**Background**

A factory moves unit loads along painted aisles between fixed stands. It needs a low driverless carrier (AGV) with a lift table that drives under a stand, exchanges a pallet and leaves. A magnetic guide strip already lies in the floor, with marker magnets 200 mm to its right. Right and left are as seen by someone who faces the vehicle's front.

**Goals**

- Carry and lift 500 kg on 1,100 × 1,100 mm pallets, with the load's centre within 50 mm of the table's middle and at most 250 mm above it.
- Serve stands that hold the pallet at 875 mm on ledges 1,000 mm apart, with legs 1,200 mm apart. Pass under the pallet with 50 mm to spare, and lift it at least 50 mm clear.
- Full lift in 20 s or less.
- At least 0.8 m/s laden on level floor.
- Turn round within a 3.2 m circle.
- Ten years of 60 transfers a day, 250 days a year, with two lifts to a transfer.

**Constraints**

- Length up to 1,650 mm; empty mass up to 500 kg.
- Floor hollows of 10 mm; ground clearance at least 20 mm.
- 24 V battery supply, 1,000 W steady draw at most, one hour between charges. The chargers have two sprung contacts 70 mm apart, 195 mm over the floor, on the vehicle's left (29 V, 30 A).
- People share the aisles: ISO 3691-4 applies. At full speed the vehicle must stop before it reaches a person ahead; in reverse, a touch must stop it. The moving table must not crush a hand against the vehicle.
- No oil on the floor.
- Batteries must be exchangeable in the aisle without removing bodywork, and one person must be able to push a dead vehicle aside.
- 60 vehicles a year, at a manufacturing cost of 30,000 euros or less each.

## Design

**What the stands and the floor ask**

1. **Loads.** For a carrier of this size I would expect 360 kg empty. My sum of the pieces comes to about 413 kg, so I size with that: 913 kg laden. Table and payload weigh (75 + 500) × 9.81 = 5.64 kN with the bellows.

2. **Heights.** The table stands at 726 mm and rises 300 mm to 1,026 mm. A lowered height of 825 mm would also pass the stands and would start the lift at a kinder angle. But a load 99 mm higher puts 500 × 1.45 × 0.099 / (0.9 × 9.81) = 8 kg more on the front wheel in a brake stop, and tips sooner in a bend.

**One wheel that drives and steers**

3. **Layout.** A steered drive wheel stands in front, with two fixed wheels 900 mm behind it. Two driven wheels at mid-length would turn in less room, but need two gearboxes, brakes and safety encoders, plus castors at both ends. The cost aim decides for one drive. Steering to only 45° would sweep a 3.8 m circle; ±90° sweeps 2.8 m.

4. **Traction.** At 2 % rolling resistance the wheel needs 913 × 9.81 × 0.02 × 0.099 = 18 N m. A 400 W motor gives 1.36 × 30.9 × 0.7 = 29 N m, at 0.94 m/s. The wheel carries 500 × 520/900 = 289 kg of payload and about 122 kg of vehicle: 411 kg. I estimate 515 kg in a brake stop, and 543 kg with the load 50 mm forward. With the table up, a stop from creep speed adds 575 × 300 × 1.45 / (900 × 9.81) = 28 kg for 0.06 s. The front castors (decision 6) press with 450 N each but drop only 5 mm; over a 10 mm hollow both can hang free, and the wheel takes 2 × 450 × 1.13 / 9.81 = 104 kg more. That makes 543 + 28 + 104 = 675 kg, 125 kg too much for hub bearings rated for 550 kg. So the gearbox has hub bearings rated for 750 kg, over a tenth more than the worst stop asks; it may be dearer. They fit the fork: the gearbox's 90 mm spigot has room for two 50 × 80 × 16 mm ball bearings, 10 and 32 mm from the wheel's middle. The nearer one takes 750 × 9.81 × 32/22 = 10.7 kN, and may take 16 kN at rest.

5. **Steering.** Turning the standing, laden wheel takes an estimated 50 to 75 N m. A 200 W motor gives 0.64 × 45.56 × 0.75 × 4 × 0.95 = 83 N m through a 30-tooth pinion and a 120-tooth gear. A crossed roller ring carries the fork, and its open centre passes the cables.

6. **Hollows.** Rigid front castors could lift the drive wheel off the floor. Mine are sprung at 10 N/mm. In a 10 mm hollow they take about 2 × 10 × 11 × 1.13 = 250 N from the wheel's 1,200 N.

**Lifting 300 mm without oil**

7. **Mechanism.** Four upright screws would carry only 1.4 kN each, but need guides, a common drive and room where wheels and battery stand. A hydraulic ram is compact but can leak. I choose one scissor stage with 900 mm arms and a ball screw.

8. **Screw.** At the bottom the arms stand at 12°, so the pull is 5.64 / tan 12° = 27 kN; at the top it is 9 kN. A 500 W motor with a 60:1 gearbox gives 1.59 × 60 × 0.8 = 76 N m, or 38 kN on a 10 mm lead at 80 %. The load pulls the screw, so buckling doesn't size it and its tail needs no bearing. Two taper roller bearings take the thrust, in a housing that lies in a ball seat and can be aimed along the tracks. A ball screw runs back, so a spring-applied brake holds it.

9. **Arms.** They are 60 × 30 mm box section in S355. The outer pair has 4 mm walls because its centre pins are overhung; the inner pair has 3 mm. A strain sensor on the thrust beam stops the lift at 7 kN of table and load.

10. **Closing the gap.** A pleated bellows between deck and table keeps hands and dirt out of the arms at every height. The table's edge overhangs it by 50 mm, but stays high enough over the deck for a hand.

**Stopping for people**

11. **Ahead.** From 0.94 m/s the vehicle needs 0.94 × 0.16 + 0.94² / (2 × 1.45) = 0.455 m. No bumper of acceptable length gives that, so a safety laser scanner watches 750 mm ahead, 95 mm over the floor.

12. **Touch.** In reverse, in docking and with the table up, the safety relay holds 0.09 m/s, which stops in 7.2 + 2.8 = 10 mm. The front band gives 12.5 mm after its switches trip, the rear edge 16 mm. A touch bumper should have a fifth in hand; 0.1 m/s would take 8 + 3.4 = 11.4 mm and leave the band only 1.1 mm. Each end of the band has its own sprung rod, so a push off centre also trips it.

**A body for 60 a year**

13. **Frame and skin.** Press tools don't pay at this number. The frame is laser-cut, folded and welded S235, and the covers are 1.5 mm sheet. The nose curves two ways, which folding can't do; it is vacuum-formed ABS. Bumper rails are sawn from one extruded profile.

14. **Battery.** Two 12 V, 100 Ah lead batteries cost less than lithium, and the mass limit allows them. Their drawer runs out 400 mm to the rear, clear of the deck, and unplugs itself.

15. **Electrics.** Power gear stands on the right and controls on the left, each on an upright plate behind a side cover. Cables to the drive unit twist over 420 mm above the fork. The load sensor's lead climbs a scissor arm.

**Making**

- Laser-cut, folded, welded: frame, table, yokes, fork.
- Sawn stock: arms, lift base, tracks.
- Turned: hubs, pins and thrust housing; the steering gears are also hobbed and induction-hardened.
- Moulded: polyurethane tyres on their hubs, foam corner bumpers.
- Reamed holes in frame, fork, yokes, lift base and table hinges are finished after welding. Each arm is bored with its bosses welded in, before struts join two arms.

**Bought**

Motors, gearboxes, brakes, encoders, slewing ring, ball screw, bearings, castors, slides, bellows, scanners, safety relay, drivers, batteries.

**Assembly**

1. Weld and coat the frame, lift base, arms and table.
2. Build the drive unit on a bench; bring it in from below, with rear wheels and castors.
3. Fit the harness, drawer and batteries while the frame is open.
4. Fit nose sensors and bumpers.
5. Build the lift on a bench: aim the thrust housing, pin the arms, add screw, gearmotor, table and bellows.
6. Fit the deck, bolt on the lift, bring up the two electrics plates, close the covers.
7. Test the stop circuit and proof-load the lift.

**Service**

- Four thumb screws free the bellows; a hinged prop then holds the raised, empty table.
- A knob at the rear opens the traction brake.

**Check against the brief**

- Payload 500 kg: met by the lift's rating, 38 kN for a pull of 27 kN. By estimate, the front wheel takes 675 kg of its rated 750 kg in the worst stop, with the table up and both castors over a hollow. The rear wheels then keep 913 − 675 = 238 kg, and a load 50 mm to one side moves only 500 × 50 / 720 = 35 kg from one to the other, so the vehicle doesn't tip. Proof load and brake stops are to be tested.
- Stands: met in height, with 149 mm under the pallet and 151 mm of lift past the ledges, where 50 mm is asked of each; 32 mm beside the table's screw heads and 83 mm beside the bumpers. The pallet itself has (1,200 − 1,100) / 2 = 50 mm beside the legs, and none if it lies 50 mm off the middle: how closely it must be centred has to be worked out before release.
- Lift time: met, 123.5 / 8.3 = 15 s of 20 s.
- Speed: met, 0.94 m/s for 0.8 m/s asked.
- Turning circle: met, 2.8 m of 3.2 m.
- Life: 300,000 lifts asked; I estimate 480,000 for the weld at the arms' centre boss. To be tested. Screw and thrust bearings turn 300,000 × 2 × 123.5 / 10 = 7.4 million times under up to 27 kN; their rating life has to be worked out, and a larger size taken if it falls short.
- Length: met, 1,478 mm of 1,650 mm, over the corner bumpers. Mass: about 413 kg by estimate; to be weighed.
- Hollows: met by calculation, both for the drive wheel's grip and for its rating in a stop with both castors over a hollow. Clearance: met, 25 mm under the guide sensor for 20 mm asked.
- Supply: met. Driving and steering draw (23 + 10 + 5) × 24 = 912 W of 1,000 W; lifting at a standstill, 744 W.
- Endurance: 60 usable Ah / 38 A = 1.6 h; to be tested.
- Guide, markers and charger: met, with the guide sensor on the middle line, the marker sensor 200 mm to its right, and contact plates on the left, 70 mm apart and 195 mm up.
- ISO 3691-4 and stopping distances: to be tested. A touch in reverse: not met, as the pallet's overhang trips no switch.
- Hands: met. The bellows closes off the arms, and at least 137 mm stay free under the table's edge, where ISO 13854 asks 100 mm for a hand. Oil: to be tested. There are no hydraulics and the wheel gearbox is greased, but the lift gearbox's seals must prove tight.
- Battery exchange: met; two quarter-turn latches free the drawer. Pushing: about 130 N empty, and 500 × 9.81 × 0.02 = 98 N more laden, to be tested. But a dead vehicle rolls only the way its front wheel last stood; to go aside it needs a hand drive on the steering, which isn't in the model yet.
- Cost: not costed; the parts and hours must be added up against 30,000 euros before release. One drive, lead batteries, flat sheet and a shared rail profile serve it; the stronger gearbox, the steering's hand drive and two more safety scanners add to it.

A weak spot I don't accept: the pallet stands 33 mm past each side bumper, and 83 mm past one of them if it lies 50 mm off the middle, where no edge switch feels a touch. Bumpers that reach past it wouldn't fit between the stands' legs, so a safety scanner at each rear corner must watch the rear and the flanks out past the pallet's edge. Their room in the frame, their inputs on the safety relay, and fields that the legs don't trip, have to be worked out.

The model that follows doesn't have these two scanners yet, and no vehicle may be released to work among people without them.

design.py (build123d, millimetres) builds the pieces and their assembly, and ends with product, the parts list, where each made piece names the folder of its shop programs. Its other words: bodies: what moves as one, the first standing still; joins: how the copies of a body hold; joints: a tree, each at 0 in the pose drawn; after: joints that move first; holds_by: the pair that keeps a setting, or hand, or load; stops: copies that meet at the end of a range; loops: pins that close a linkage; couples: gears, screws, belts and cables; rolls: how it runs on the floor; springs: their two ends; cables: drawn only; order: each copy with the way it comes from, and how far; show: about six seconds of the product at work; along: threaded on before the wire is fixed; prop: only held or worked on; slings: cloth or cord fast to two bodies; in_place: wound, tied or threaded where it sits; carries: the load of its use; yearly: how many are made in a year; spec: the ratings, loads, sizes and flows of such a product; turn: leaves its place by turning; drives: what moves each axis; tools: tool points with their payload; unit: two parts of one bought reducer or screw. Part 1 of 6:

FILE: design.py
"""Three-wheeled factory AGV with a bellows-covered scissor lift table. The nose points to -y."""

from functools import cache
from math import acos, asin, atan2, cos, degrees, hypot, pi, radians, sin, sqrt, tan

from build123d import *


UP, DOWN, RIGHT, LEFT, REAR, FRONT = (0, 0, 1), (0, 0, -1), (1, 0, 0), (-1, 0, 0), (0, 1, 0), (0, -1, 0)
BOTH = (1, -1)
OUTWARD, INWARD = {1: RIGHT, -1: LEFT}, {1: LEFT, -1: RIGHT}
STANDING, HANGING = (Align.CENTER, Align.CENTER, Align.MIN), (Align.CENTER, Align.CENTER, Align.MAX)
PITCH = {3: 0.5, 4: 0.7, 5: 0.8, 6: 1, 8: 1.25, 10: 1.5, 12: 1.75, 16: 2}
CLEAR = {3: 3.4, 4: 4.5, 5: 5.5, 6: 6.6, 8: 9, 10: 11}
DOWEL_D, SWITCH_D, SWITCH_PITCH = 8, 12, 1  # ISO 2338 dowels; M12 x 1 proximity switches
PRESS, RUN, SLIP = 0.04, 0.04, 0.02  # on a shaft's diameter: press fit (s6), running fit, located fit
RIVET_HOLE = {4: 7, 5: 8.4}  # for rivet bushes, which give sheet a full thread
WIDE = {5: 6.6, 6: 8, 8: 10.5, 10: 12}  # for screws that span a weldment, or hold a plastic shell

# Body
BODY_X, BODY_Y, CORNER_R = 480, 625, 8.5  # half width, half length
SILL_Z, BELT_Z, DECK_Z = 35, 255, 440
COVER_T, COVER_RETURN, SEAM, DECK_T = 1.5, 36, 1, 2.5
BLUE_ROWS, WHITE_ROWS = (275, 415), (155, 240)
SIDE_COLUMNS, END_COLUMNS = (-565, -190, 190, 565), (-450, -262, 262, 450)
SIDE_SCREWS = [(y, z) for y in SIDE_COLUMNS for z in BLUE_ROWS + WHITE_ROWS] + [(s * 460, z) for s in BOTH for z in BLUE_ROWS]
FRONT_SCREWS = [(x, BLUE_ROWS[0]) for x in END_COLUMNS] + [(s * x, BLUE_ROWS[1]) for s in BOTH for x in (140, 400)]
REAR_SCREWS = [(x, z) for x in END_COLUMNS for z in BLUE_ROWS + WHITE_ROWS]
SIDE_HATCH_Y, SIDE_HATCH_L, SIDE_HATCH_H, GRIP_W, GRIP_H = 30, 340, 68, 10, 40  # a flush cover with a grip slot in the white side
DECK_HOLES = [(s * 455, y) for s in BOTH for y in (-480, -160, 160, 480)] + [(x, s * 600) for s in BOTH for x in (-380, 0, 380)]
STOP_BUTTON_X, STOP_BUTTON_Z, PANEL_HOLE = 355, 315, 22.5  # IEC 60947-5-1 hole
ISOLATOR_X, ISOLATOR_Z, ISOLATOR_HOLES = 272, 345, [(-22, -22), (22, 22)]  # on the rear
KEY_SWITCH, PENDANT_SOCKET, RELEASE_KNOB = (-STOP_BUTTON_X, 370), (-405, 370), (-405, STOP_BUTTON_Z)  # on the rear, with two more stop buttons
DOOR_X, DOOR_Z0, DOOR_Z1, DOOR_T, DOOR_LAP = 232, 143, 409, 3, 10  # front of the battery drawer
DOOR_SCREW_XS, LATCH_X, LATCH_Z, LATCH_TURN, PULL_X, PULL_Z, PULL_W, PULL_H = (-150, -50, 50, 150), 198, 250, 90, 90, 300, 100, 36

# Nose and console
NOSE_Y, NOSE_R, NOSE_EDGE_R, NOSE_DRAFT, SHELL_T = -778, 120, 30, 3, 3
SLOT_X, SLOT_Z, SLOT_W, SLOT_H = 290, 210, 136, 26
CONSOLE_X, CONSOLE_Y = 400, -738
HUMP = [(310, 0), (285, 34), (190, 44), (135, 94)]  # half width at each height over the nose
HUMP_Y, HUMP_SLOPE = -708, 25
CONSOLE_HOLES = [(s * (SLOT_X + k * 50), -722) for s in BOTH for k in BOTH]
TURN_LAMPS = [(s * 365, -676) for s in BOTH]
RED_LAMPS, BUTTONS = [(-113, 32), (85, 72)], [(-25, 45), (25, 45)]  # across, and up the sloping face
NOSE_WINDOW = (-150, 150, -696, -638)  # for the console's leads
STAND_Y, STAND_W, STAND_LEG, STAND_T = -685, 118, 50, 2.5
OBSTACLE_HOLES, OBSTACLE_DROP, HUB_X, HUB_Y, HUB_HOLES = (-25, 25), 40, 135, -700, (-72, 72)
RADIO_Y, RADIO_HOLES = -750, (-52, 52)  # under the plastic nose
NOSE_UNIT_HOLES = [(HUB_X + x, HUB_Y) for x in HUB_HOLES] + [(HUB_X + x, RADIO_Y) for x in RADIO_HOLES]
HUB_PORTS = [(x, y) for x in (-48, -16, 16, 48) for y in (-14, 14)]
SCAN_Y, SCAN_Z, SCANNER_W, SCANNER_SEAT = -718, 95, 80, 24  # the safety scanner hangs through the nose's shelf, and looks out between band and apron
SCANNER_BACK = SCAN_Y + SCANNER_W / 2
SCANNER_FEET = [(x, SCANNER_BACK + 25) for x in OBSTACLE_HOLES]

# Bumpers
BAND_Z0, BAND_Z1, BAND_T, BAND_OUT, BAND_END_Y = 40, 82, 3, 18, -650
RUBBER_Z0, RUBBER_Z1, RUBBER_OUT, CORNER_SWEEP = 85, 140, 38, 70
RUBBER_Z = (RUBBER_Z0 + RUBBER_Z1) / 2
APRON_STEP_X, APRON_Z, APRON_GAP_X = 335, 108, 356
RAIL_WEB, SIDE_RAIL_HOLES, REAR_RAIL_HOLES = 5, (-560, -336, -112, 112, 336, 560), (-420, -140, 140, 420)
PACKER_T, PACKER_RIM = 12, 10  # builds the rear edge out, so that its whole stroke lies behind isolator, knob and buttons
LEAD_HOLE, GROMMET_ROOM, RIBBON_W, RIBBON_T, RIBBON_GAP = 8, 13, 15, 5, 0.5  # ribbon switches and their leads
CORNER_LIP, CORNER_HOLLOW, PLUNGER_W = 6, 13, 10  # back of the corner bumpers
ROD_X, ROD_Z, ROD_D, ROD_HEAD, BUMPER_TRAVEL = 340, 62, 12, 16, 14  # two sprung rods, each hinged to the bar, so that one gives alone under a push off centre
BAR_X, BAR_T, BAR_H, BAND_SCREW_X = 352, 20, 30, 300  # stiffener behind the band
ROD_SOCKET, ROD_TIP, BAR_EYES = 17, 8, (8.1, 8.5)  # the bar swings on the right rod's pin, and its wider left eye gives the 0.15 mm that a swing asks
GUIDE_L, GUIDE_FLANGE, GUIDE_PILOT, GUIDE_HOLES, FLAG_RISE, FLAG_T = 80, 6, 20, (-19, 19), 45, 4
SPRING_D, SPRING_WIRE, SPRING_COILS, SPRING_FREE, SPRING_L, ROD_COLLAR_T = 22, 2, 13, 73, 54, 3

# Bellows and table
BELLOWS_X, BELLOWS_Y, PLEAT_DEPTH, PLEAT_PITCH, PLEATS = 415, 560, 35, 20, 11
FLANGE_OUT, FLANGE_T = 22, 3
FLANGE_HOLES = [(s * (BELLOWS_X + 11), 150 * k - 525) for s in BOTH for k in range(8)] + [(150 * k - 375, s * (BELLOWS_Y + 11)) for s in BOTH for k in range(6)]
THUMB_HOLES = [(s * (BELLOWS_X + 12), k * 375) for s in BOTH for k in BOTH]  # the lower flange lifts off for service
TABLE_X, TABLE_Y, TABLE_Z, SKIRT_Z = 465, 610, 726, 645
FACING_T, TABLE_T, TABLE_R = 4, 5, 6
PLATE_TOP = TABLE_Z - FACING_T
PLATE_UNDER = PLATE_TOP - TABLE_T
PANEL_X, PANEL_Y, PANEL_T = 260, 450, 3  # thinner than the facing, so that a load stands on the rubber
PANEL_HOLES = [(s * 247, y) for s in BOTH for y in (-435, -145, 145, 435)]
HATCH_X, RIB_YS, RIB_W, RIB_H, RIB_WALL, RIB_X = 235, (-375, -150, 150, 485), 50, 30, 2, 370
POD_Y, POD_L, POD_Z0, POD_Z1, POD_W, POD_T = 75, 350, 580, 705, 32, 2.5
POD_HOLES, POD_SCREW_Z = (-125, 125), 668
EYE_X, EYE_Y, EYE_D, LOAD_SENSOR_Z, LOAD_SENSOR_HOLES = 440, 140, 22, 685, [(-18, -16), (18, 8)]
COLLAR_HOLE_Y, COLLAR_HOLE_Z = 60, 700  # the load sensor's lead leaves the bellows here

# Welded frame
SHEET_T, SHEET_R, LIP, RETURN_Y, WINDOW_R = 3, 4, 35, 585, 20
FRAME_X, FRAME_Y, FRAME_TOP = BODY_X - COVER_T, BODY_Y - COVER_T, DECK_Z - DECK_T
INNER_X, INNER_Y = FRAME_X - SHEET_T, FRAME_Y - SHEET_T
EDGE_Y = FRAME_Y + PACKER_T
GIRDER_X, GIRDER_TOP, GIRDER_LIP, GIRDER_SILL = 312, 430, 56, 80
BAY_X = GIRDER_X - SHEET_T
BULKHEAD_YS, BULKHEAD_TOP, BULKHEAD_LIP, ROOF_LIP = (-125, 190), 405, 48, 30
BAY_SILL, SIDE_SILL = 250, 165  # the bulkheads are closed to above the tyres
BAY_WINDOW_X, SIDE_WINDOW_XS, WINDOW_TOP, GIRDER_WINDOW_Y, END_WINDOW_X, END_SILL = 168, (235, 292), 385, 105, 238, 150
MULLION_X, MARKER_HOLES, ROOF_SCREW_OUT = 200, [(-15, 110), (15, 110)], 19
PAD_T, PAD_Y = 10, 445
PAN_T, ROOF_X, ROOF_HOLE = 1.5, 305, 28
FLOOR_X, FLOOR_IN = 260, 28
FLOOR_HOLES = [(s * FLOOR_X, y) for s in BOTH for y in (BULKHEAD_YS[0] + FLOOR_IN, BULKHEAD_YS[1] - FLOOR_IN)]
MOTOR_WAY, SWITCH_WAY, LOAD_WAY = (215, -75), (111, 125), (-200, 50)  # where the lift's cables pass the roof
CHARGE_Z, CHARGE_T, CONTACT_T = 195, 12, 5
CHARGE_HOLES, CONTACT_YS, CONTACT_HOLES = [(a * 76, b * 20) for a in BOTH for b in BOTH], (-35, 35), (-14, 14)
SLEEVE_D, SLEEVE_FLANGE = 12, 3

# Steered drive wheel
STEER_Y, DRIVE_D, DRIVE_W, DRIVE_HUB_D = -380, 198, 70, 160
DRIVE_Z = DRIVE_D / 2
FORK_Z, FORK_T, FORK_R, LUG_R, LUG_W, CABLE_BORE, CABLE_SLOT = 207, 15, 112, 155, 30, 70, 44
CHEEK_X, CHEEK_T, GEARBOX_PILOT, GEARBOX_CIRCLE = 45, 15, 90, 116
GUARD_T, GUARD_HOLES, TONGUE_X, TONGUE_W, FORK_TIE_X = 2, [(x, s * 66) for x in (-34, 18) for s in BOTH], 76, 40, 68
LEVER_Z, LEVER_X, LEVER_R, LEVER_SWING, ANCHOR_Z = 200, -13, 86, 10, 168  # the brake's hand release, from the wheel's middle
RELEASE_PULL = round(LEVER_R * sin(radians(LEVER_SWING)))
BRAKE_SWITCH_X, BRAKE_SWITCH_R, BRAKE_SWITCH_Z, BRAKE_LUG_T = LEVER_X - 7, 72, LEVER_Z + 2, 6  # its face is 1 mm from the lever's side, and sees it only at home
WEB_X, WEB_T, HUB_PILOT, HUB_CIRCLE = -10, 12, 40, 62
MODULE, GEAR_TEETH, PINION_TEETH, GEAR_W, BACKLASH = 2, 120, 30, 16, 0.1
GEAR_Z = FORK_Z + FORK_T
MESH_R = MODULE * (GEAR_TEETH + PINION_TEETH) / 2
RING_BORE, RING_D, RING_H, INNER_CIRCLE, OUTER_CIRCLE, RING_SINK = 90, 210, 25, 112, 187, 8.6  # crossed roller ring RU148
RING_STEP, RING_LAND, RING_WINDOW = 2, 133, 160  # each ring's seat keeps clear of the other ring
RING_Z = GEAR_Z + GEAR_W + RING_STEP
UNIT_Z, UNIT_T = RING_Z + RING_H - RING_STEP, 10
UNIT_TOP = UNIT_Z + UNIT_T
BRIDGE_Y, BRIDGE_FOOT, BRIDGE_H, BRIDGE_T, UNIT_BOLT_Y, UNIT_BOLT_XS, UNIT_DOWEL_X = 210, 50, 60, 6, 183, (-120, 0, 120), 60
GEAR_DOWELS = [(-85, 0), (0, 85)]
PINION_W, PINION_L, PINION_BORE, STEER_PILOT, STEER_HOLES = 18, 34, 14, 40, [(a * 32, b * 32) for a in BOTH for b in BOTH]
PINION_Z = GEAR_Z - 1
ENCODER_ANGLE, ENCODER_SHAFT, ENCODER_PILOT, ENCODER_CIRCLE = 39, 10, 20, 48
ROTOR_SHAFT, INPUT_D, MOTOR_FLANGE, TRACTION_RATIO, STEERING_RATIO, LIFT_RATIO = 12, 18, 6, 30.9, 45.56, 60
TRACTION_MOTOR_HOLES, STEERING_MOTOR_HOLES, LIFT_MOTOR_HOLES = [[(a * half, b * half) for a in BOTH for b in BOTH] for half in (32, 24.5, 36)]
STEER_RANGE, STOP_R, STOP_D = 90, 140, 16
LIMIT_ANGLE = 180 - (STEER_RANGE + 2) - degrees(asin(LUG_W / 2 / STOP_R))  # the lug's edge trips a switch 2 degrees past the range
STOP_ANGLE = 180 - (STEER_RANGE + 7) - degrees(asin((LUG_W + STOP_D) / 2 / STOP_R))  # and meets a post 5 degrees later
SENSOR_Z, SENSOR_H, GUIDE_Y, GUIDE_BRACKET_HOLES, GUIDE_SENSOR_HOLES = 25, 25, -122, [(-20, -92), (20, -92)], (-22, 22)
MARKER_OUT, MARKER_SENSOR_HOLES, BRACKET_T, BRACKET_R = 45, (-18, 18), 5, 6

# Rear wheels
AXLE_Y, TRACK_X, REAR_D, REAR_W, REAR_HUB_D, AXLE_D = STEER_Y + 900, 360, 150, 50, 110, 20
REAR_Z, RIM_LIP = REAR_D / 2, 2
YOKE_GAP, YOKE_T, YOKE_TOP_T, YOKE_TOP, YOKE_L, YOKE_BOLTS, YOKE_DOWELS = 70, 6, 10, 166, 130, (-45, 45), (-18, 18)
WHEEL_BEARING = (20, 28.6, 47, 14)  # 6204: bore, inner ring, outside, width

# Sprung castors under the front corners
CASTOR_X, CASTOR_Y, CASTOR_D, CASTOR_W, CASTOR_TRAIL, CASTOR_RISE, CASTOR_DROP = (GIRDER_X + INNER_X) / 2, -500, 80, 36, 28, 15, 5
CASTOR_CROWN, CASTOR_SEAT, CASTOR_TOP, CASTOR_PLATE_T, CASTOR_PAD_T, CASTOR_SLEEVE = 92, 102, 176, 6, 8, 38
CASTOR_HOLES = [(a * 42, b * 30) for a in BOTH for b in BOTH]

# Scissor lift
ARM_L, ARM_H, ARM_W, ARM_WALL, OUTER_ARM_WALL, ARM_END = 900, 60, 30, 3, 4, 32
BOSS_YS, BOSS_ROOT = (-ARM_L / 2, 0, ARM_L / 2), 1  # each boss's hole is bevelled down to a root face, so that its weld goes through the wall
LOW_RISE, STROKE, FIXED_Y = 187, 300, -450
PIN_D, BUSH_D, BUSH_PRESS, BUSH_FLANGE, BOSS_D, BOSS_L, AXLE_BOSS_L = 25, 28, 0.05, 1.5, 40, 40, 42
ROLLER_D, ROLLER_W, ROLLER_BORE = 52, 25, 20
TRACK_H, TRACK_W, TRACK_T, TRACK_HOLE = 65, 40, 6, 32
UPPER_Z = PLATE_UNDER - RIB_H - TRACK_T - ROLLER_D / 2
PIVOT_Z = UPPER_Z - LOW_RISE
LOW_ANGLE, HIGH_ANGLE = degrees(asin(LOW_RISE / ARM_L)), degrees(asin((LOW_RISE + STROKE) / ARM_L))
SLIDE_Y = FIXED_Y + ARM_L * cos(radians(LOW_ANGLE))
NUT_TRAVEL = SLIDE_Y - FIXED_Y - ARM_L * cos(radians(HIGH_ANGLE))
MID_Y, MID_Z = (FIXED_Y + SLIDE_Y) / 2, (PIVOT_Z + UPPER_Z) / 2
INNER_ARM_X, OUTER_ARM_X, FORK_GAP, LUG_T = 245, 290, 48, 10
LUG_PLATE_T, LUG_PLATE_X, LUG_PLATE_Y, LUG_HOLES = 6, 56, 44, [(a * 46, b * 32) for a in BOTH for b in BOTH]
LUG_BOLTS = [(s * INNER_ARM_X + x, FIXED_Y + y) for s in BOTH for x, y in LUG_HOLES]
SHIM_T = 2  # each pack is made up from 0 to 4 mm at assembly, and takes up the weldments' scatter
STRUT_D, STRUT_WALL, VENT_D, INNER_STRUTS, OUTER_STRUTS = 40, 2, 4, (-330, 100), (-345, 330)
LOWER_ROLLER_X, UPPER_ROLLER_X, UPPER_TRACK_X = 276, OUTER_ARM_X + AXLE_BOSS_L / 2 + SHIM_T + 0.2, 352
LOWER_TRACK_Y0, LOWER_TRACK_Y1, UPPER_TRACK_Y0, UPPER_TRACK_Y1 = 240, 495, RIB_YS[0] - RIB_W / 2, RIB_YS[-1] + RIB_W / 2
BASE_X, BASE_H, BASE_FOOT, BASE_T, BASE_Y0, BASE_Y1 = OUTER_ARM_X + FORK_GAP / 2, 75, 50, 6, -505, 517
BASE_BOLT_X, BASE_BOLT_YS = 345, (-400, -130, 130, 400)
TIE_X = OUTER_ARM_X - FORK_GAP / 2 - LUG_T
THRUST_Y, SEAT_H, SEAT_GAP, SEAT_R, SEAT_BORE, DOME_D, HOUSING_D = 0, 8, 1.5, 60, 36, 60, 108  # the thrust housing lies in a ball seat, and tilts by 1.2 degrees
FRONT_BAR_T, FRONT_BAR_H, BEAM_Y, BEAM_W, BEAM_H, BEAM_WALL, BEAM_HOLE = 8, 50, THRUST_Y + SEAT_H, 120, 60, 6, 40
OVERLOAD_X, OVERLOAD_L, OVERLOAD_T, OVERLOAD_HOLES = -130, 80, 12, (-30, 30)  # a strain sensor on the beam's back reads the screw's pull
PIN_L, PIN_HEAD, KEEPER_T, KEEPER_DEPTH, KEEPER_HOLES = 80, 12, 5, 4, [(23, -17), (23, 17)]
POST_X, POST_D, BUFFER_H = 335, 25, 15
PROP_Y, PROP_Z, PROP_L, PROP_W, PROP_T, PROP_EYE, PROP_SEAT = -215, 456, 450, 25, 15, 12.2, 10.2
POST_YS, POST_TOP = (PROP_Y - 35, 330), PLATE_UNDER - RIB_H - TRACK_H - BUFFER_H
CROSSHEAD_X, CROSSHEAD_T, CROSSHEAD_END, AXLE_SEAT, AXLE_SCREW_IN = INNER_ARM_X - FORK_GAP / 2, 50, 45, 45, 30
STOP_X, STOP_T, STOP_L = 60, 12, SLIDE_Y - NUT_TRAVEL - CROSSHEAD_T / 2 - BEAM_Y - BEAM_W
SCREW_D, SCREW_LEAD, NUT_D, NUT_ROOM, NUT_FLANGE, SAFETY_FLANGE, SAFETY_NUT_L = 32, 10, 50, 51, 14, 10, 30
NUT_HOLES = [(32.5 * cos(radians(a)), 32.5 * sin(radians(a))) for a in (-45, 0, 45, 135, 180, 225)]  # DIN 69051 form B
TAPER_D, TAPER_W, HOUSING_WALL, HOUSING_L, HOUSING_FLANGE, LOCK_NUT_L = 52, 19.25, 8, 49, 12, 12
SETTING_T = 1  # shim pack behind the cap, made up from 0.4 to 1.2 mm for 0.02 to 0.07 of end play
HOUSING_HOLES, CAP_CIRCLE, CAP_T = [(a * 44, b * 16) for a in BOTH for b in BOTH], 64, 16
SHAFT_D, SHAFT_END, KEY_L, COUPLING_Z, COUPLING_L, COUPLING_HUB = 22, 105, 25, 71, 90, 35
MOTOR_PLATE_Y, MOTOR_PLATE_T, LIFT_PILOT, LIFT_HOLES = -160, 10, 70, [(a * 45, b * 45) for a in BOTH for b in BOTH]
MOTOR_SCREW_X, MOTOR_SCREW_ZS, MOTOR_EAR_H = 232, (-12, 12), 48
TAIL_T, TAIL_HOLES = 12, (-17, 17)
TAIL_Y = BASE_Y1 - TAIL_T
STRIP_X, STRIP_T, STRIP_HOLES = 150, 4, (BEAM_Y + BEAM_W - 20, TAIL_Y + TAIL_T / 2)
LIMIT_OUT = CROSSHEAD_T / 2 - 4  # the crosshead's edge trips a switch 4 mm before each end; the encoder counts the rest
LIMIT_YS = (SLIDE_Y + LIMIT_OUT, SLIDE_Y - NUT_TRAVEL - LIMIT_OUT)

# Batteries and electrics
BATTERY_W, BATTERY_L, BATTERY_H, POLE_X, POLE_Y, POLE_H = 171, 330, 215, 50, 125, 14
TRAY_Y, TRAY_Z, TRAY_X, TRAY_HALF_L, TRAY_RIM_Z, TRAY_TOP = 412, 146, 178, 170.5, 194, 245
TRAY_END, TRAY_SCREW_Z, TIE_ROD_Y, CLAMP_T = FRAME_Y - TRAY_Y, 225, 190, 5
RUNNER_L, RUNNER_W, RUNNER_H, RUNNER_Z, RUNNER_STAGE = 400, 19, 53, 175, 200  # three-part telescopic slides
RUNNER_SPARE, RUNNER_HOLE = 4, 9  # the door shuts before the slides do; the rails' wide holes let each slide be set level, 2 mm either way
RUNNER_HOLES, TRAY_HOLES = (-160, 0, 160), (-125, -40, 40, 125)
BAY_RAIL_X, BAY_RAIL_W, BAY_RAIL_T = TRAY_X + RUNNER_W + SHIM_T, 40, 4  # the shim packs are made up so that each slide has 0.2 to 0.8 mm more than its width
PLUG_X, PLUG_HOLES, PLUG_W, PLUG_H, PLUG_POLE = 110, (-38, 38), 44, 16, 13
SOCKET_HOLES, SOCKET_FLOAT, SOCKET_SPARE = (-54, 54), 3, 6  # the socket floats sideways, and is deeper than the plug goes in
BATTERY_Z = TRAY_Z + SHEET_T

# The electrics stand on two upright plates in the side bays, each part behind a window of the side plate: power on the right, controls on the left.
# A place on a plate is given as across, seen from outside, and up from the floor
MOUNT_H, CONTROL_T, STANDOFF_D = 15, 2, 4.2
CONTROL_X, CONTROL_ENDS, CONTROL_Z0, CONTROL_Z1, CONTROL_DEPTH = GIRDER_X + MOUNT_H + CONTROL_T, (-245, 430), 128, 412, 138
MOUNTS = [(s * 222, z) for s in BOTH for z in (160, 370)]
WAY_L, WAY_W, WAY_R, FEED_HOLE = 136, 40, 8, 14  # the cables' ways through the plates, to the girders' windows
POWER_WAYS, CONTROL_WAYS = [(-70, 316, 90), (70, 316, 90), (30, 188, 0)], [(-35, 370, 0), (-35, 230, 0), (32, 180, 0)]  # place and turn
TO_ISOLATOR, FROM_ISOLATOR = (395, 165), (330, 316)
STEERING_DRIVER, TRACTION_DRIVER, LIFT_DRIVER = [(135 * k, 320) for k in (-1, 0, 1)]
DRIVER_H, DRIVER_FEET, DRIVER_PORTS = 80, [(0, -68), (0, 68)], dict(motor=-44, encoder=-18, bus_in=0, bus_out=14, safety=28, supply=46)
BUS, BUS_FEET, BUS_POSTS = (330, 362), [(-85, 0), (85, 0)], (-65, -32, 0, 32, 65)
MAIN_CONTACTOR, FIRST_CONTACTOR, CHARGE_CONTACTOR = [(326 + 68 * k, 255) for k in (-1, 0, 1)]
CONTACTOR_FEET = [(0, -36), (0, 36)]
RESISTOR, RESISTOR_FEET = (268, 312), [(-25, 0), (25, 0)]
FUSE, FUSE_FEET = (300, 165), [(-52, 0), (52, 0)]
DIN_RAIL, DIN_FEET = (10, 300), [(-95, 0), (95, 0)]
SAFETY_RELAY_X, BRAKE_RELAY_X, CONTROL_FUSE_X, CONVERTER_X = -35, 45, 67, 103
BOARD, BOARD_W, BOARD_L, BOARD_T, BOARD_R, STANDOFF_L = (325, 270), 180, 110, 1.6, 3, 10
BOARD_HOLES = [(x, y) for x in (-84, -28, 28, 84) for y in (-49, 49)]
BOARD_Z = STANDOFF_L - CONTROL_T
BOARD_PLUGS = dict(nose=(-56, -47), guide=(-12, -47), angle=(10, -47), pendant=(55, -47), marker=(-81, -25), load=(-81, 25), supply=(-66, 47), safety=(0, 47), charge=(44, 47), drivers=(66, 47))


# Places, sketches and features that many pieces use

def at(x, y, z, way=UP, spin=0):
    """A place whose z axis points the given way."""
    return Location(Plane((x, y, z), REAR if way in (RIGHT, LEFT) else RIGHT, way)) * Rot(0, 0, spin)


def polar(r, angle):
    return r * cos(radians(angle)), r * sin(radians(angle))


def circle_of(d, count, first=0):
    return [polar(d / 2, first + 360 * k / count) for k in range(count)]


def outline(points, plane=Plane.XY, r=0):
    """A polygon with corners of radius r; a point's third number is a radius of its own."""
    with BuildSketch(plane) as s:
        Polygon(*[p[:2] for p in points], align=None)
        for p in points:
            if radius := p[2] if len(p) > 2 else r:
                fillet(s.vertices().sort_by_distance((*p[:2], 0))[0], radius)
    return s.sketch


def symmetric(half):
    """The points of a right half, followed by those of the left."""
    return [*half, *[(-p[0], *p[1:]) for p in half[::-1] if p[0]]]


def boxes(spans, plane=Plane.XY, r=0):
    """Rectangles, each given as from, to, bottom and top."""
    with BuildSketch(plane) as s:
        for u0, u1, v0, v1 in spans:
            with Locations(((u0 + u1) / 2, (v0 + v1) / 2)):
                RectangleRounded(abs(u1 - u0), abs(v1 - v0), r) if r else Rectangle(abs(u1 - u0), abs(v1 - v0))
    return s.sketch


def folded(path, t, r, plane=Plane.XY):
    """The section of a sheet with square bends of inside radius r; the metal lies left of the path."""
    ways = [(Vector(b) - Vector(a)).normalized() for a, b in zip(path, path[1:])]
    near, far = [], []
    for p, a, b in zip(path, [ways[0], *ways], [*ways, ways[-1]]):
        turn = round(a.cross(b).Z)
        across = a + b if turn else a
        near.append((*p, {0: 0, 1: r + t, -1: r}[turn]))
        far.append((p[0] - t * across.Y, p[1] + t * across.X, {0: 0, 1: r, -1: r + t}[turn]))
    return outline(near + far[::-1], plane)


def rounds(*steps):
    """Coaxial cylinders along z, each given as diameter, from and to."""
    for d, z0, z1 in steps:
        with Locations((0, 0, z0)):
            Cylinder(d / 2, z1 - z0, align=STANDING)


def bore(*steps):
    """Coaxial bores along z, each given as diameter, from and to."""
    for d, z0, z1 in steps:
        with Locations((0, 0, z0)):
            Cylinder(d / 2, z1 - z0, align=STANDING, mode=Mode.SUBTRACT)


def block(x0, x1, y0, y1, z0, z1, r=0, mode=Mode.ADD):
    extrude(boxes([(x0, x1, y0, y1)], Plane.XY.offset(z0), r), z1 - z0, mode=mode)


def drill(d, depth, places):
    with Locations(*places):
        Cylinder(d / 2, depth, align=HANGING, mode=Mode.SUBTRACT)


def tap(m, depth, places):
    """Blind threads; the core hole runs three pitches deeper."""
    drill(m, depth, places)
    drill(m - PITCH[m], depth + 3 * PITCH[m], places)


def countersink(m, depth, places):
    """Holes for ISO 10642 screws."""
    drill(CLEAR[m], depth, places)
    with Locations(*places):
        Cone(m / 2, 1.12 * m, 0.62 * m, align=HANGING, mode=Mode.SUBTRACT)


def boss(d, height, places):
    with Locations(*places):
        Cylinder(d / 2, height, align=STANDING)


def on_top(points, z):
    return [at(x, y, z) for x, y in points]


def rims(builder, *circles):
    """The round edges about the z axis that are given as diameter and height."""
    return [e for e in builder.edges().filter_by(GeomType.CIRCLE) if any(abs(2 * e.radius - d) < 0.005 and (e.arc_center - Vector(0, 0, z)).length < 0.005 for d, z in circles)]


def teeth(count):
    """An involute spur wheel of 20 degrees, with a tooth on +x."""
    pitch, involute = MODULE * count / 2, lambda a: tan(a) - a
    base, tip, root = pitch * cos(radians(20)), pitch + MODULE, pitch - 1.25 * MODULE
    half = lambda r: degrees((pi * MODULE / 2 - BACKLASH) / (2 * pitch) + involute(radians(20)) - involute(acos(base / max(r, base))))
    radii = (max(root, base), pitch, tip)
    with BuildSketch() as s:
        with BuildLine():
            for k in range(count):
                a, step = 360 * k / count, 360 / count
                for side in BOTH:
                    ThreePointArc(*[polar(r, a + side * half(r)) for r in radii])
                    if base > root:
                        Line(polar(root, a + side * half(base)), polar(base, a + side * half(base)))
                ThreePointArc(polar(tip, a - half(tip)), polar(tip, a), polar(tip, a + half(tip)))
                ThreePointArc(polar(root, a + half(root)), polar(root, a + step / 2), polar(root, a + step - half(root)))
        make_face()
    return s.sketch


def angle_section(w, h, wall, plane):
    return outline([(0, 0), (w, 0), (w, wall), (wall, wall), (wall, h), (0, h)], plane)


def box_tube(w, h, wall, plane):
    with BuildSketch(plane) as s:
        RectangleRounded(w, h, 1.5 * wall)
        RectangleRounded(w - 2 * wall, h - 2 * wall, 0.5 * wall, mode=Mode.SUBTRACT)
    return s.sketch


# Frame. Its upright plates and the covers have their origin on the floor, under the middle of the outer face.

def end_seats(screws):
    return [at(x, SHEET_T, z, REAR) for x, z in screws] + [at(x, y + FRAME_Y, FRAME_TOP - SHEET_T, DOWN) for x, y in DECK_HOLES if y < LIP - FRAME_Y]


# Seats of the rivet bushes, on the inner faces
SIDE_HOLES = SIDE_SCREWS + [(y, RUBBER_Z) for y in SIDE_RAIL_HOLES] + [(y, CHARGE_Z + z) for y, z in CHARGE_HOLES]
SIDE_SEATS = [at(-SHEET_T, y, z, LEFT) for y, z in SIDE_HOLES] + [at(x - FRAME_X, y, FRAME_TOP - SHEET_T, DOWN) for x, y in DECK_HOLES if x > FRAME_X - LIP]
FRONT_SEATS = end_seats(FRONT_SCREWS) + [at(s * ROD_X + x, SHEET_T, ROD_Z, REAR) for s in BOTH for x in GUIDE_HOLES]
REAR_SEATS = end_seats(REAR_SCREWS) + [at(x, SHEET_T, RUBBER_Z, REAR) for x in REAR_RAIL_HOLES]


@cache
def make_side_plate():
    with BuildPart() as p:
        extrude(folded([(0, SILL_Z), (0, FRAME_TOP), (-LIP, FRAME_TOP)], SHEET_T, SHEET_R, Plane.XZ), RETURN_Y, both=True)
        windows = [(s * 210, s * PAD_Y, 135, 400) for s in BOTH] + [(-170, 170, 240, 400), (-62, 62, CHARGE_Z - 21, CHARGE_Z + 21)]
        extrude(boxes(windows, Plane.YZ, WINDOW_R), -SHEET_T, mode=Mode.SUBTRACT)
        drill(RIVET_HOLE[5], SHEET_T, SIDE_SEATS)
        drill(LEAD_HOLE, SHEET_T, [at(0, 0, RUBBER_Z, RIGHT)])
    return p.part


def end_plate(seats, window):
    """The folds, windows and holes that both end plates have."""
    plan = [(-FRAME_X, FRAME_Y - RETURN_Y), (-FRAME_X, 0), (FRAME_X, 0), (FRAME_X, FRAME_Y - RETURN_Y)]
    extrude(folded(plan, SHEET_T, SHEET_R, Plane.XY.offset(SILL_Z)), FRAME_TOP - 10 - SILL_Z)
    extrude(folded([(LIP, FRAME_TOP), (0, FRAME_TOP), (0, FRAME_TOP - 12)], SHEET_T, SHEET_R, Plane.YZ), FRAME_X - LIP - 3, both=True)
    extrude(boxes([(s * 330, s * 430, END_SILL, 400) for s in BOTH], Plane.XZ, WINDOW_R), -SHEET_T, mode=Mode.SUBTRACT)
    extrude(outline(symmetric([*window, (window[-1][0], 405, WINDOW_R)]), Plane.XZ), -SHEET_T, mode=Mode.SUBTRACT)
    drill(RIVET_HOLE[5], SHEET_T, seats)


def make_front_plate():
    with BuildPart() as p:
        end_plate(FRONT_SEATS, [(END_WINDOW_X, END_SILL, WINDOW_R)])
        extrude(boxes([(s * 15, s * 275, SILL_Z + 20, END_SILL - 30) for s in BOTH], Plane.XZ, WINDOW_R), -SHEET_T, mode=Mode.SUBTRACT)
        drill(GUIDE_PILOT, SHEET_T, [at(s * ROD_X, 0, ROD_Z, FRONT) for s in BOTH])
        drill(SWITCH_D, SHEET_T, [at(s * ROD_X, 0, ROD_Z + FLAG_RISE, FRONT) for s in BOTH])
    return p.part


def make_rear_plate():
    with BuildPart() as p:
        sill, step = TRAY_Z - 5, RUNNER_Z + RUNNER_H / 2 + 4
        end_plate(REAR_SEATS, [(BAY_RAIL_X - 1, sill, 4), (BAY_RAIL_X - 1, step, 2), (DOOR_X - DOOR_LAP, step, 8)])
        extrude(boxes([(s * a, s * b, SILL_Z + 18, RUBBER_Z - 18) for s in BOTH for a, b in ((12, 125), (155, 290))], Plane.XZ, 12), -SHEET_T, mode=Mode.SUBTRACT)
        drill(LEAD_HOLE, SHEET_T, [at(0, 0, RUBBER_Z, FRONT)])
        drill(36, SHEET_T, [at(-ISOLATOR_X, 0, ISOLATOR_Z, FRONT)])
        drill(CLEAR[4], SHEET_T, [at(-ISOLATOR_X - x, 0, ISOLATOR_Z + z, FRONT) for x, z in ISOLATOR_HOLES])
    return p.part


@cache
def make_girder():
    with BuildPart() as p:
        extrude(boxes([(-INNER_Y, INNER_Y, SILL_Z, GIRDER_TOP - 12)], Plane.YZ), -SHEET_T)
        extrude(folded([(GIRDER_LIP - SHEET_T, GIRDER_TOP), (-SHEET_T, GIRDER_TOP), (-SHEET_T, GIRDER_TOP - 14)], SHEET_T, SHEET_R, Plane.XZ), BASE_Y1, both=True)
        extrude(boxes([(-GIRDER_WINDOW_Y, GIRDER_WINDOW_Y, GIRDER_SILL, WINDOW_TOP)] + [(s * 238, s * 435, GIRDER_SILL, WINDOW_TOP) for s in BOTH], Plane.YZ, WINDOW_R), -SHEET_T, mode=Mode.SUBTRACT)
        drill(WIDE[10], SHEET_T, [at(BASE_BOLT_X - GIRDER_X, y, GIRDER_TOP) for y in BASE_BOLT_YS])
        drill(CLEAR[6], SHEET_T, [at(0, y, z, RIGHT) for y, z in MOUNTS])
    return p.part


def plug_window(plane, x, z, room):
    return boxes([(x - PLUG_W / 2 - room, x + PLUG_W / 2 + room, z - PLUG_H / 2 - room, z + PLUG_H / 2 + room)], plane, 2)


@cache
def make_bulkhead():
    with BuildPart() as p:
        extrude(boxes([(-BAY_X, BAY_X, SILL_Z + 12, BULKHEAD_TOP - 12)], Plane.XZ), -SHEET_T)
        extrude(folded([(0, SILL_Z + 14), (0, SILL_Z), (BULKHEAD_LIP, SILL_Z)], SHEET_T, SHEET_R, Plane.YZ), BAY_X - 15, both=True)
        extrude(folded([(-ROOF_LIP, BULKHEAD_TOP - SHEET_T), (0, BULKHEAD_TOP - SHEET_T), (0, BULKHEAD_TOP - 14)], SHEET_T, SHEET_R, Plane.YZ), BAY_X - 15, both=True)
        windows = [(-BAY_WINDOW_X, BAY_WINDOW_X, BAY_SILL, WINDOW_TOP)] + [(*[s * x for x in SIDE_WINDOW_XS], SIDE_SILL, WINDOW_TOP) for s in BOTH]
        extrude(boxes(windows, Plane.XZ, WINDOW_R), -SHEET_T, mode=Mode.SUBTRACT)
        extrude(plug_window(Plane.XZ, -PLUG_X, TRAY_SCREW_Z, SOCKET_FLOAT + 2), -SHEET_T, mode=Mode.SUBTRACT)
        drill(RIVET_HOLE[5], SHEET_T, [at(MULLION_X + x, 0, z, FRONT) for x, z in MARKER_HOLES] + [at(x - PLUG_X, 0, TRAY_SCREW_Z, FRONT) for x in SOCKET_HOLES])
        drill(RIVET_HOLE[5], SHEET_T, [at(s * MULLION_X, -ROOF_SCREW_OUT, BULKHEAD_TOP) for s in BOTH])
        drill(CLEAR[6], SHEET_T, [at(s * FLOOR_X, FLOOR_IN, SILL_Z + SHEET_T) for s in BOTH])
    return p.part


@cache
def make_bridge_angle():
    with BuildPart() as p:
        extrude(angle_section(BRIDGE_FOOT, BRIDGE_H, BRIDGE_T, Plane.YZ), BAY_X, both=True)
        drill(CLEAR[10], BRIDGE_T, [at(x, BRIDGE_Y - UNIT_BOLT_Y, BRIDGE_T) for x in UNIT_BOLT_XS])
        drill(DOWEL_D, BRIDGE_T, [at(UNIT_DOWEL_X, BRIDGE_Y - UNIT_BOLT_Y, BRIDGE_T)])
    return p.part


BAY_RAIL_L = INNER_Y - BULKHEAD_YS[1]
BAY_RAIL_Y = INNER_Y - BAY_RAIL_L / 2


@cache
def make_battery_rail():
    with BuildPart() as p:
        extrude(angle_section(BAY_RAIL_W, BAY_RAIL_W, BAY_RAIL_T, Plane.XZ), BAY_RAIL_L / 2, both=True)
        drill(RUNNER_HOLE, BAY_RAIL_T, [at(0, y, BAY_RAIL_W / 2, LEFT) for y in RUNNER_HOLES])
    return p.part


@cache
def make_wheel_pad():
    with BuildPart() as p:
        block(GIRDER_X - TRACK_X, INNER_X - TRACK_X, -YOKE_L / 2, YOKE_L / 2, 0, PAD_T)
        drill(CLEAR[10], PAD_T, [at(0, y, PAD_T) for y in YOKE_BOLTS])
        drill(DOWEL_D, PAD_T, [at(0, y, PAD_T) for y in YOKE_DOWELS])
    return p.part


@cache
def make_castor_pad():
    with BuildPart() as p:
        block(GIRDER_X - CASTOR_X, INNER_X - CASTOR_X, -45, 45, 0, CASTOR_PAD_T)
        bore((CASTOR_SLEEVE + 2, 0, CASTOR_PAD_T))
        drill(8, CASTOR_PAD_T, on_top(CASTOR_HOLES, CASTOR_PAD_T))
    return p.part


ROOF_HOLES = [(s * MULLION_X, y) for y in (BULKHEAD_YS[0] - ROOF_SCREW_OUT, BULKHEAD_YS[1] + ROOF_SCREW_OUT) for s in BOTH]
ROOF_WAYS = (MOTOR_WAY, SWITCH_WAY, LOAD_WAY)


def make_bay_floor():
    """With bulkheads and roof it shuts the harness off from the wheels' dirt and the lift's grease."""
    with BuildPart() as p:
        block(-GIRDER_X, GIRDER_X, *BULKHEAD_YS, -PAN_T, 0, r=3)
        drill(CLEAR[6], PAN_T, on_top(FLOOR_HOLES, 0))
    return p.part


def make_bay_roof():
    with BuildPart() as p:
        block(-ROOF_X, ROOF_X, BULKHEAD_YS[0] - ROOF_LIP, BULKHEAD_YS[1] + ROOF_LIP, 0, PAN_T, r=3)
        drill(WIDE[5], PAN_T, on_top(ROOF_HOLES, PAN_T))
        drill(ROOF_HOLE, PAN_T, on_top(ROOF_WAYS, PAN_T))
    return p.part


# Nose. Shelf, apron, shell and console have their origin on the middle line, in the plane of the blue front.

NOSE_L = -BODY_Y - NOSE_Y


def make_nose_shelf():
    with BuildPart() as p:
        x, y = BODY_X - SHEET_T, SHEET_T - NOSE_L
        extrude(outline(symmetric([(x, COVER_T), (x, y, NOSE_R - SHEET_T)])), -SHEET_T)
        extrude(boxes([(-205, -70, -130, -15), (160, 215, -46, -15)] + [(s * 270, s * 420, -55, -20) for s in BOTH], r=12), -SHEET_T, mode=Mode.SUBTRACT)
        room = SCANNER_W / 2 + 2
        block(-room, room, SCAN_Y + BODY_Y - room, SCAN_Y + BODY_Y + room, -SHEET_T, 0, r=8, mode=Mode.SUBTRACT)
        drill(CLEAR[5], SHEET_T, [at(x, y + BODY_Y, 0) for x, y in CONSOLE_HOLES + SCANNER_FEET])
        drill(CLEAR[4], SHEET_T, [at(x, y + BODY_Y, 0) for x, y in NOSE_UNIT_HOLES])
    return p.part


def make_apron():
    # Its corners reach down behind the front band and take a knock once the rods have given way
    with BuildPart() as p:
        plan = [(-BODY_X, -SEAM), (-BODY_X, -NOSE_L), (BODY_X, -NOSE_L), (BODY_X, -SEAM)]
        extrude(folded(plan, SHEET_T, NOSE_R - SHEET_T), BAND_Z0 - RUBBER_Z1)
        arch = [(APRON_GAP_X, BAND_Z0 - RUBBER_Z1), (APRON_GAP_X, RUBBER_Z0 - RUBBER_Z1, 5), (APRON_STEP_X, APRON_Z - RUBBER_Z1, 10)]
        extrude(outline(symmetric(arch), Plane.XZ.offset(NOSE_L)), -SHEET_T, mode=Mode.SUBTRACT)
    return p.part


def nose_form(inset, below=0):
    """The drafted mound whose front half is the nose, so far inside the outer skin; z = 0 is its top."""
    height, slope = BELT_Z - RUBBER_Z1, tan(radians(NOSE_DRAFT))
    with BuildPart() as form:
        for z in (-height - below, -inset):
            lean = inset + (z + height) * slope
            with BuildSketch(Plane.XY.offset(z)):
                RectangleRounded(2 * (BODY_X - lean), 2 * (NOSE_L - lean), NOSE_R - lean)
        loft(ruled=True)
        fillet(form.edges().group_by(Axis.Z)[-1], NOSE_EDGE_R - inset)
    return form.part


def nose_slots():
    z = SLOT_Z - BELT_Z
    return boxes([(s * SLOT_X - SLOT_W / 2, s * SLOT_X + SLOT_W / 2, z - SLOT_H / 2, z + SLOT_H / 2) for s in BOTH], Plane.XZ.offset(NOSE_L), 8)


def nose_window():
    x0, x1, y0, y1 = NOSE_WINDOW
    return boxes([(x0, x1, y0 + BODY_Y, y1 + BODY_Y)], r=12)


def make_nose():
    with BuildPart() as p:
        add(nose_form(0))
        add(nose_form(SHELL_T, below=1), mode=Mode.SUBTRACT)
        split(bisect_by=Plane.XZ.offset(SEAM / 2), keep=Keep.TOP)
        split(bisect_by=Plane.XY.offset(RUBBER_Z1 - BELT_Z + SEAM / 2), keep=Keep.TOP)
        extrude(nose_slots(), -20, mode=Mode.SUBTRACT)
        extrude(nose_window(), -SHELL_T, mode=Mode.SUBTRACT)
        drill(WIDE[5], SHELL_T, [at(x, y + BODY_Y, 0) for x, y in CONSOLE_HOLES])
        drill(PANEL_HOLE, SHELL_T, [at(x, y + BODY_Y, 0) for x, y in TURN_LAMPS])
    return p.part


HUMP_FACE = Plane((0, HUMP_Y + BODY_Y, 0), RIGHT, (0, -cos(radians(HUMP_SLOPE)), sin(radians(HUMP_SLOPE))))


def console_form(inset, back=0):
    """The console's hump on its base, so far inside the outer skin; z = 0 is the flange's underside."""
    (x0, z0), (x1, z1) = HUMP[:2]
    foot = (x0 + (x0 - x1) / (z1 - z0) * 30, z0 - 30)
    with BuildPart() as form:
        with BuildSketch(Plane.XZ.offset(-back)):
            add(outline(symmetric([foot, *[(x, z, 20) for x, z in HUMP[1:]]])))
            if inset:
                offset(amount=-inset)
        extrude(amount=back + 150)
        split(bisect_by=HUMP_FACE.offset(-inset), keep=Keep.BOTTOM)
        front = form.faces().sort_by(Axis((0, 0, 0), HUMP_FACE.z_dir))[-1]
        fillet(front.edges().sort_by(Axis.Z)[1:], 10 - inset)
        block(-CONSOLE_X - 10 * inset, CONSOLE_X + 10 * inset, CONSOLE_Y + BODY_Y - 10 * inset, back, -40 - inset, SHELL_T - inset)
        base = form.faces().filter_by(Plane.XY).sort_by(Axis.Z)[1]
        fillet([e for e in base.edges() if abs(e.center().X) < HUMP[0][0] + 5 and HUMP_Y + BODY_Y - 5 < e.center().Y < back - 1], 3 + inset)
    return form.part


def make_console():
    with BuildPart() as p:
        add(console_form(0))
        add(console_form(SHELL_T, back=5), mode=Mode.SUBTRACT)
        split(bisect_by=Plane.XZ.offset(SEAM / 2), keep=Keep.TOP)
        drill(WIDE[5], SHELL_T, [at(x, y + BODY_Y, SHELL_T) for x, y in CONSOLE_HOLES])
        drill(PANEL_HOLE, SHELL_T, [at(x, y + BODY_Y, SHELL_T) for x, y in TURN_LAMPS])
        drill(PANEL_HOLE, SHELL_T + 1, [HUMP_FACE.location * Pos(u, v) for u, v in RED_LAMPS + BUTTONS])
    return p.part


STAND_H = BELT_Z - SHELL_T - RUBBER_Z1


@cache
def make_sensor_stand():
    with BuildPart() as p:
        extrude(folded([(STAND_LEG, STAND_H), (0, STAND_H), (0, 0), (STAND_LEG, 0)], STAND_T, STAND_T, Plane.YZ), STAND_W / 2, both=True)
        drill(RIVET_HOLE[5], STAND_T, [at(x - SLOT_X, STAND_Y - y, z) for x, y in CONSOLE_HOLES if x > 0 for z in (STAND_T, STAND_H)])
        drill(CLEAR[5], STAND_T, [at(x, 0, SLOT_Z - OBSTACLE_DROP - RUBBER_Z1, FRONT) for x in OBSTACLE_HOLES])
        drill(20, STAND_T, [at(0, 0, SLOT_Z - OBSTACLE_DROP - RUBBER_Z1, FRONT)])
    return p.part


SHELF_UNDER = RUBBER_Z1 - SHEET_T


def make_scanner_bracket():
    """Its origin is under the shelf, in the plane of the scanner's back."""
    seat = SCAN_Z + SCANNER_SEAT - SHELF_UNDER
    with BuildPart() as p:
        extrude(folded([(38, 0), (0, 0), (0, seat - 10)], STAND_T, STAND_T, Plane.YZ), SCANNER_W / 2 - 3, both=True)
        drill(CLEAR[5], STAND_T, [at(x, y - SCANNER_BACK, 0) for x, y in SCANNER_FEET] + [at(x, 0, seat, FRONT) for x in OBSTACLE_HOLES])
    return p.part


# Covers

def end_cover(z0, z1, screws):
    plan = [(-BODY_X, COVER_RETURN), (-BODY_X, 0), (BODY_X, 0), (BODY_X, COVER_RETURN)]
    extrude(folded(plan, COVER_T, CORNER_R - COVER_T, Plane.XY.offset(z0)), z1 - z0)
    drill(CLEAR[5], COVER_T, [at(x, 0, z, FRONT) for x, z in screws if z0 < z < z1])


SIDE_COVER_Y = BODY_Y - COVER_RETURN - SEAM


def side_cover(y0, z0, z1):
    extrude(boxes([(y0, SIDE_COVER_Y, z0, z1)], Plane.YZ, 1), -COVER_T)
    drill(CLEAR[5], COVER_T, [at(0, y, z, RIGHT) for y, z in SIDE_SCREWS if z0 < z < z1])


def make_blue_front_cover():
    with BuildPart() as p:
        end_cover(BELT_Z + SEAM / 2, FRAME_TOP - SEAM / 2, FRONT_SCREWS)
        drill(PANEL_HOLE, COVER_T, [at(s * STOP_BUTTON_X, 0, STOP_BUTTON_Z, FRONT) for s in BOTH])
    return p.part


REAR_DEVICES = [(s * STOP_BUTTON_X, STOP_BUTTON_Z) for s in BOTH] + [KEY_SWITCH, PENDANT_SOCKET, RELEASE_KNOB]


def make_blue_rear_cover():
    with BuildPart() as p:
        end_cover(BELT_Z + SEAM / 2, FRAME_TOP - SEAM / 2, REAR_SCREWS)
        drill(76, COVER_T, [at(-ISOLATOR_X, 0, ISOLATOR_Z, FRONT)])
        drill(PANEL_HOLE, COVER_T, [at(-x, 0, z, FRONT) for x, z in REAR_DEVICES])
        extrude(boxes([(-DOOR_X - SEAM, DOOR_X + SEAM, DOOR_Z0, DOOR_Z1 + SEAM)], Plane.XZ, 6), -COVER_T, mode=Mode.SUBTRACT)
    return p.part


@cache
def make_blue_side_cover():
    with BuildPart() as p:
        side_cover(-SIDE_COVER_Y, BELT_Z + SEAM / 2, FRAME_TOP - SEAM / 2)
    return p.part


@cache
def make_white_rear_cover():
    """One on each side of the battery drawer."""
    with BuildPart() as p:
        end_cover(RUBBER_Z1 + SEAM / 2, BELT_Z - SEAM / 2, REAR_SCREWS)
        split(bisect_by=Plane.YZ.offset(DOOR_X + SEAM), keep=Keep.TOP)
    return p.part

def make_battery_door():
    with BuildPart() as p:
        block(-DOOR_X, DOOR_X, DOOR_Z0, DOOR_Z1, -DOOR_T, 0, r=5)
        drill(CLEAR[5], DOOR_T, [at(x, TRAY_SCREW_Z, 0) for x in DOOR_SCREW_XS])
        drill(PANEL_HOLE, DOOR_T, [at(s * LATCH_X, LATCH_Z, 0) for s in BOTH])
        extrude(boxes([(s * PULL_X - PULL_W / 2, s * PULL_X + PULL_W / 2, PULL_Z - PULL_H / 2, PULL_Z + PULL_H / 2) for s in BOTH], r=4), -DOOR_T, mode=Mode.SUBTRACT)
    return p.part


def hatch_outline(length, height, r):
    return boxes([(SIDE_HATCH_Y - length / 2, SIDE_HATCH_Y + length / 2, CHARGE_Z - height / 2, CHARGE_Z + height / 2)], Plane.YZ, r)


def make_white_side_cover():
    with BuildPart() as p:
        side_cover(SEAM - BODY_Y, RUBBER_Z1 + SEAM / 2, BELT_Z - SEAM / 2)
        extrude(hatch_outline(SIDE_HATCH_L + 2 * SEAM, SIDE_HATCH_H + 2 * SEAM, 4), -COVER_T, mode=Mode.SUBTRACT)
    return p.part


def make_side_hatch():
    # It is screwed to the seats that take the charging block where the charger stands on this side
    with BuildPart() as p:
        extrude(hatch_outline(SIDE_HATCH_L, SIDE_HATCH_H, 3), -COVER_T)
        extrude(hatch_outline(GRIP_W, GRIP_H, 4), -COVER_T, mode=Mode.SUBTRACT)
        drill(CLEAR[5], COVER_T, [at(0, y, CHARGE_Z + z, RIGHT) for y, z in CHARGE_HOLES])
    return p.part


def make_charging_cover():
    with BuildPart() as p:
        side_cover(SEAM - BODY_Y, RUBBER_Z1 + SEAM / 2, BELT_Z - SEAM / 2)
        extrude(boxes([(-90, 90, CHARGE_Z - 34, CHARGE_Z + 34)], Plane.YZ, 8), -COVER_T, mode=Mode.SUBTRACT)
    return p.part


OPENING = (PLEAT_DEPTH - BELLOWS_X, BELLOWS_X - PLEAT_DEPTH, PLEAT_DEPTH - BELLOWS_Y, BELLOWS_Y - PLEAT_DEPTH)


def make_deck():
    with BuildPart() as p:
        block(-BODY_X, BODY_X, -BODY_Y, BODY_Y, 0, DECK_T, r=CORNER_R)
        block(*OPENING, 0, DECK_T, r=5, mode=Mode.SUBTRACT)
        drill(WIDE[5], DECK_T, on_top(DECK_HOLES, DECK_T))
        drill(RIVET_HOLE[5], DECK_T, on_top(THUMB_HOLES, DECK_T))
    return p.part


# Bumpers. Sections are drawn outward from the frame, about the rubber's middle height.

RUBBER_HALF = (RUBBER_Z1 - RUBBER_Z0) / 2
RUBBER_FACE = [(RUBBER_OUT - 4, RUBBER_HALF - 2, 9), (RUBBER_OUT, 8, 5), (RUBBER_OUT - 5, 0, 2)]  # a rib and half the groove


def mirrored_in_height(half):
    return [*half, *[(p[0], -p[1], *p[2:]) for p in half[::-1] if p[1]]]


def rail_section():
    """A C for the rubber's feet, over a closed rub rail."""
    h, sill, band, out = RUBBER_HALF, BAND_Z0 - RUBBER_Z, BAND_Z1 - RUBBER_Z, BAND_OUT + COVER_T
    slot = mirrored_in_height([(9, h - 7), (7, h - 7), (7, h - 2), (3, h - 2), (3, 12), (RAIL_WEB, 10)])
    with BuildSketch() as s:
        add(outline([(0, sill), (0, h), (9, h), *slot, (9, band), (out, band, 3), (out, sill, 3)]))
        add(boxes([(3, out - 2, sill + 2, band - 2)], r=1), mode=Mode.SUBTRACT)
    return s.sketch


def rubber_section():
    """Two ribs on two feet; the inner web presses the edge switch."""
    h = RUBBER_HALF
    foot = [(3, h - 11), (3, h - 2), (7, h - 2), (7, h - 7), (9, h - 7), (9, h)]
    hollow = [(12, 2), (RUBBER_OUT - 8, 2), (RUBBER_OUT - 3.5, 9, 3), (RUBBER_OUT - 7, h - 5, 6), (12, h - 3.5), (12, h - 11)]
    return outline(mirrored_in_height(hollow + foot + RUBBER_FACE))


def mitred(section, y0, y1, ends):
    """A profile along y; its ends (1: at y1, -1: at y0) are mitred so that the outer face is the longer."""
    extrude(Plane.XZ.offset(-y1 - 50 * (1 in ends)) * section, y1 - y0 + 50 * len(ends))
    for end in ends:
        split(bisect_by=Plane((0, y1 if end > 0 else y0, 0), z_dir=(1, -end, 0)), keep=Keep.TOP)


def rail_holes(places):
    countersink(5, RAIL_WEB, [at(RAIL_WEB, y, 0, RIGHT) for y in places])
    drill(GROMMET_ROOM, RAIL_WEB, [at(RAIL_WEB, 0, 0, RIGHT)])


def make_right_rail():
    with BuildPart() as p:
        mitred(rail_section(), -BODY_Y, EDGE_Y, [1])
        rail_holes(SIDE_RAIL_HOLES)
    return p.part


def make_left_rail():
    with BuildPart() as p:
        mirror(make_right_rail(), about=Plane.XZ)
    return p.part


def make_rear_rail():
    with BuildPart() as p:
        mitred(rail_section(), -FRAME_X, FRAME_X, BOTH)
        rail_holes(REAR_RAIL_HOLES)
    return p.part


def make_rear_packer():
    """A light frame between rear plate and rear rail, with a web at each screw."""
    webs = (-FRAME_X, *REAR_RAIL_HOLES, FRAME_X)
    with BuildPart() as p:
        block(-FRAME_X, FRAME_X, BAND_Z0, RUBBER_Z1, -PACKER_T, 0, r=1)
        extrude(boxes([(a + PACKER_RIM, b - PACKER_RIM, BAND_Z0 + PACKER_RIM, RUBBER_Z1 - PACKER_RIM) for a, b in zip(webs, webs[1:])], r=8), -PACKER_T, mode=Mode.SUBTRACT)
        drill(WIDE[5], PACKER_T, [at(x, RUBBER_Z, 0) for x in REAR_RAIL_HOLES])
    return p.part


@cache
def make_side_rubber():
    with BuildPart() as p:
        mitred(rubber_section(), -BODY_Y, EDGE_Y, [1])
    return p.part


def make_rear_rubber():
    with BuildPart() as p:
        mitred(rubber_section(), -FRAME_X, FRAME_X, BOTH)
    return p.part


CORNER_TAIL, RIBBON_TAIL = NOSE_L - NOSE_R - SEAM, 8


def round_the_corner(section, sweep, tail):
    """An arc about the origin, with a straight tail to the rear."""
    with BuildPart() as p:
        revolve(section, Axis((0, 0, 0), DOWN), sweep)
        extrude(section, tail, dir=REAR)
    return p.part


def ribbon_groove():
    # The foam's back is hollow between two thin lips; a rib in the middle presses the ribbon switch
    half, floor, tip = RUBBER_HALF - CORNER_LIP, NOSE_R + CORNER_HOLLOW, NOSE_R + RIBBON_T + RIBBON_GAP
    hollow = [(NOSE_R, half), (floor, half - 1.5, 3), (floor, PLUNGER_W / 2 + 1, 2), (tip, PLUNGER_W / 2, 1.5)]
    with BuildPart() as p:
        add(round_the_corner(outline(mirrored_in_height(hollow), Plane.XZ), CORNER_SWEEP, CORNER_TAIL))
        split(bisect_by=Plane((*polar(NOSE_R, 2.5 - CORNER_SWEEP), 0), z_dir=(*polar(1, 88 - CORNER_SWEEP / 2), 0)), keep=Keep.TOP)  # the closed end has 2 degrees of draft
    return p.part
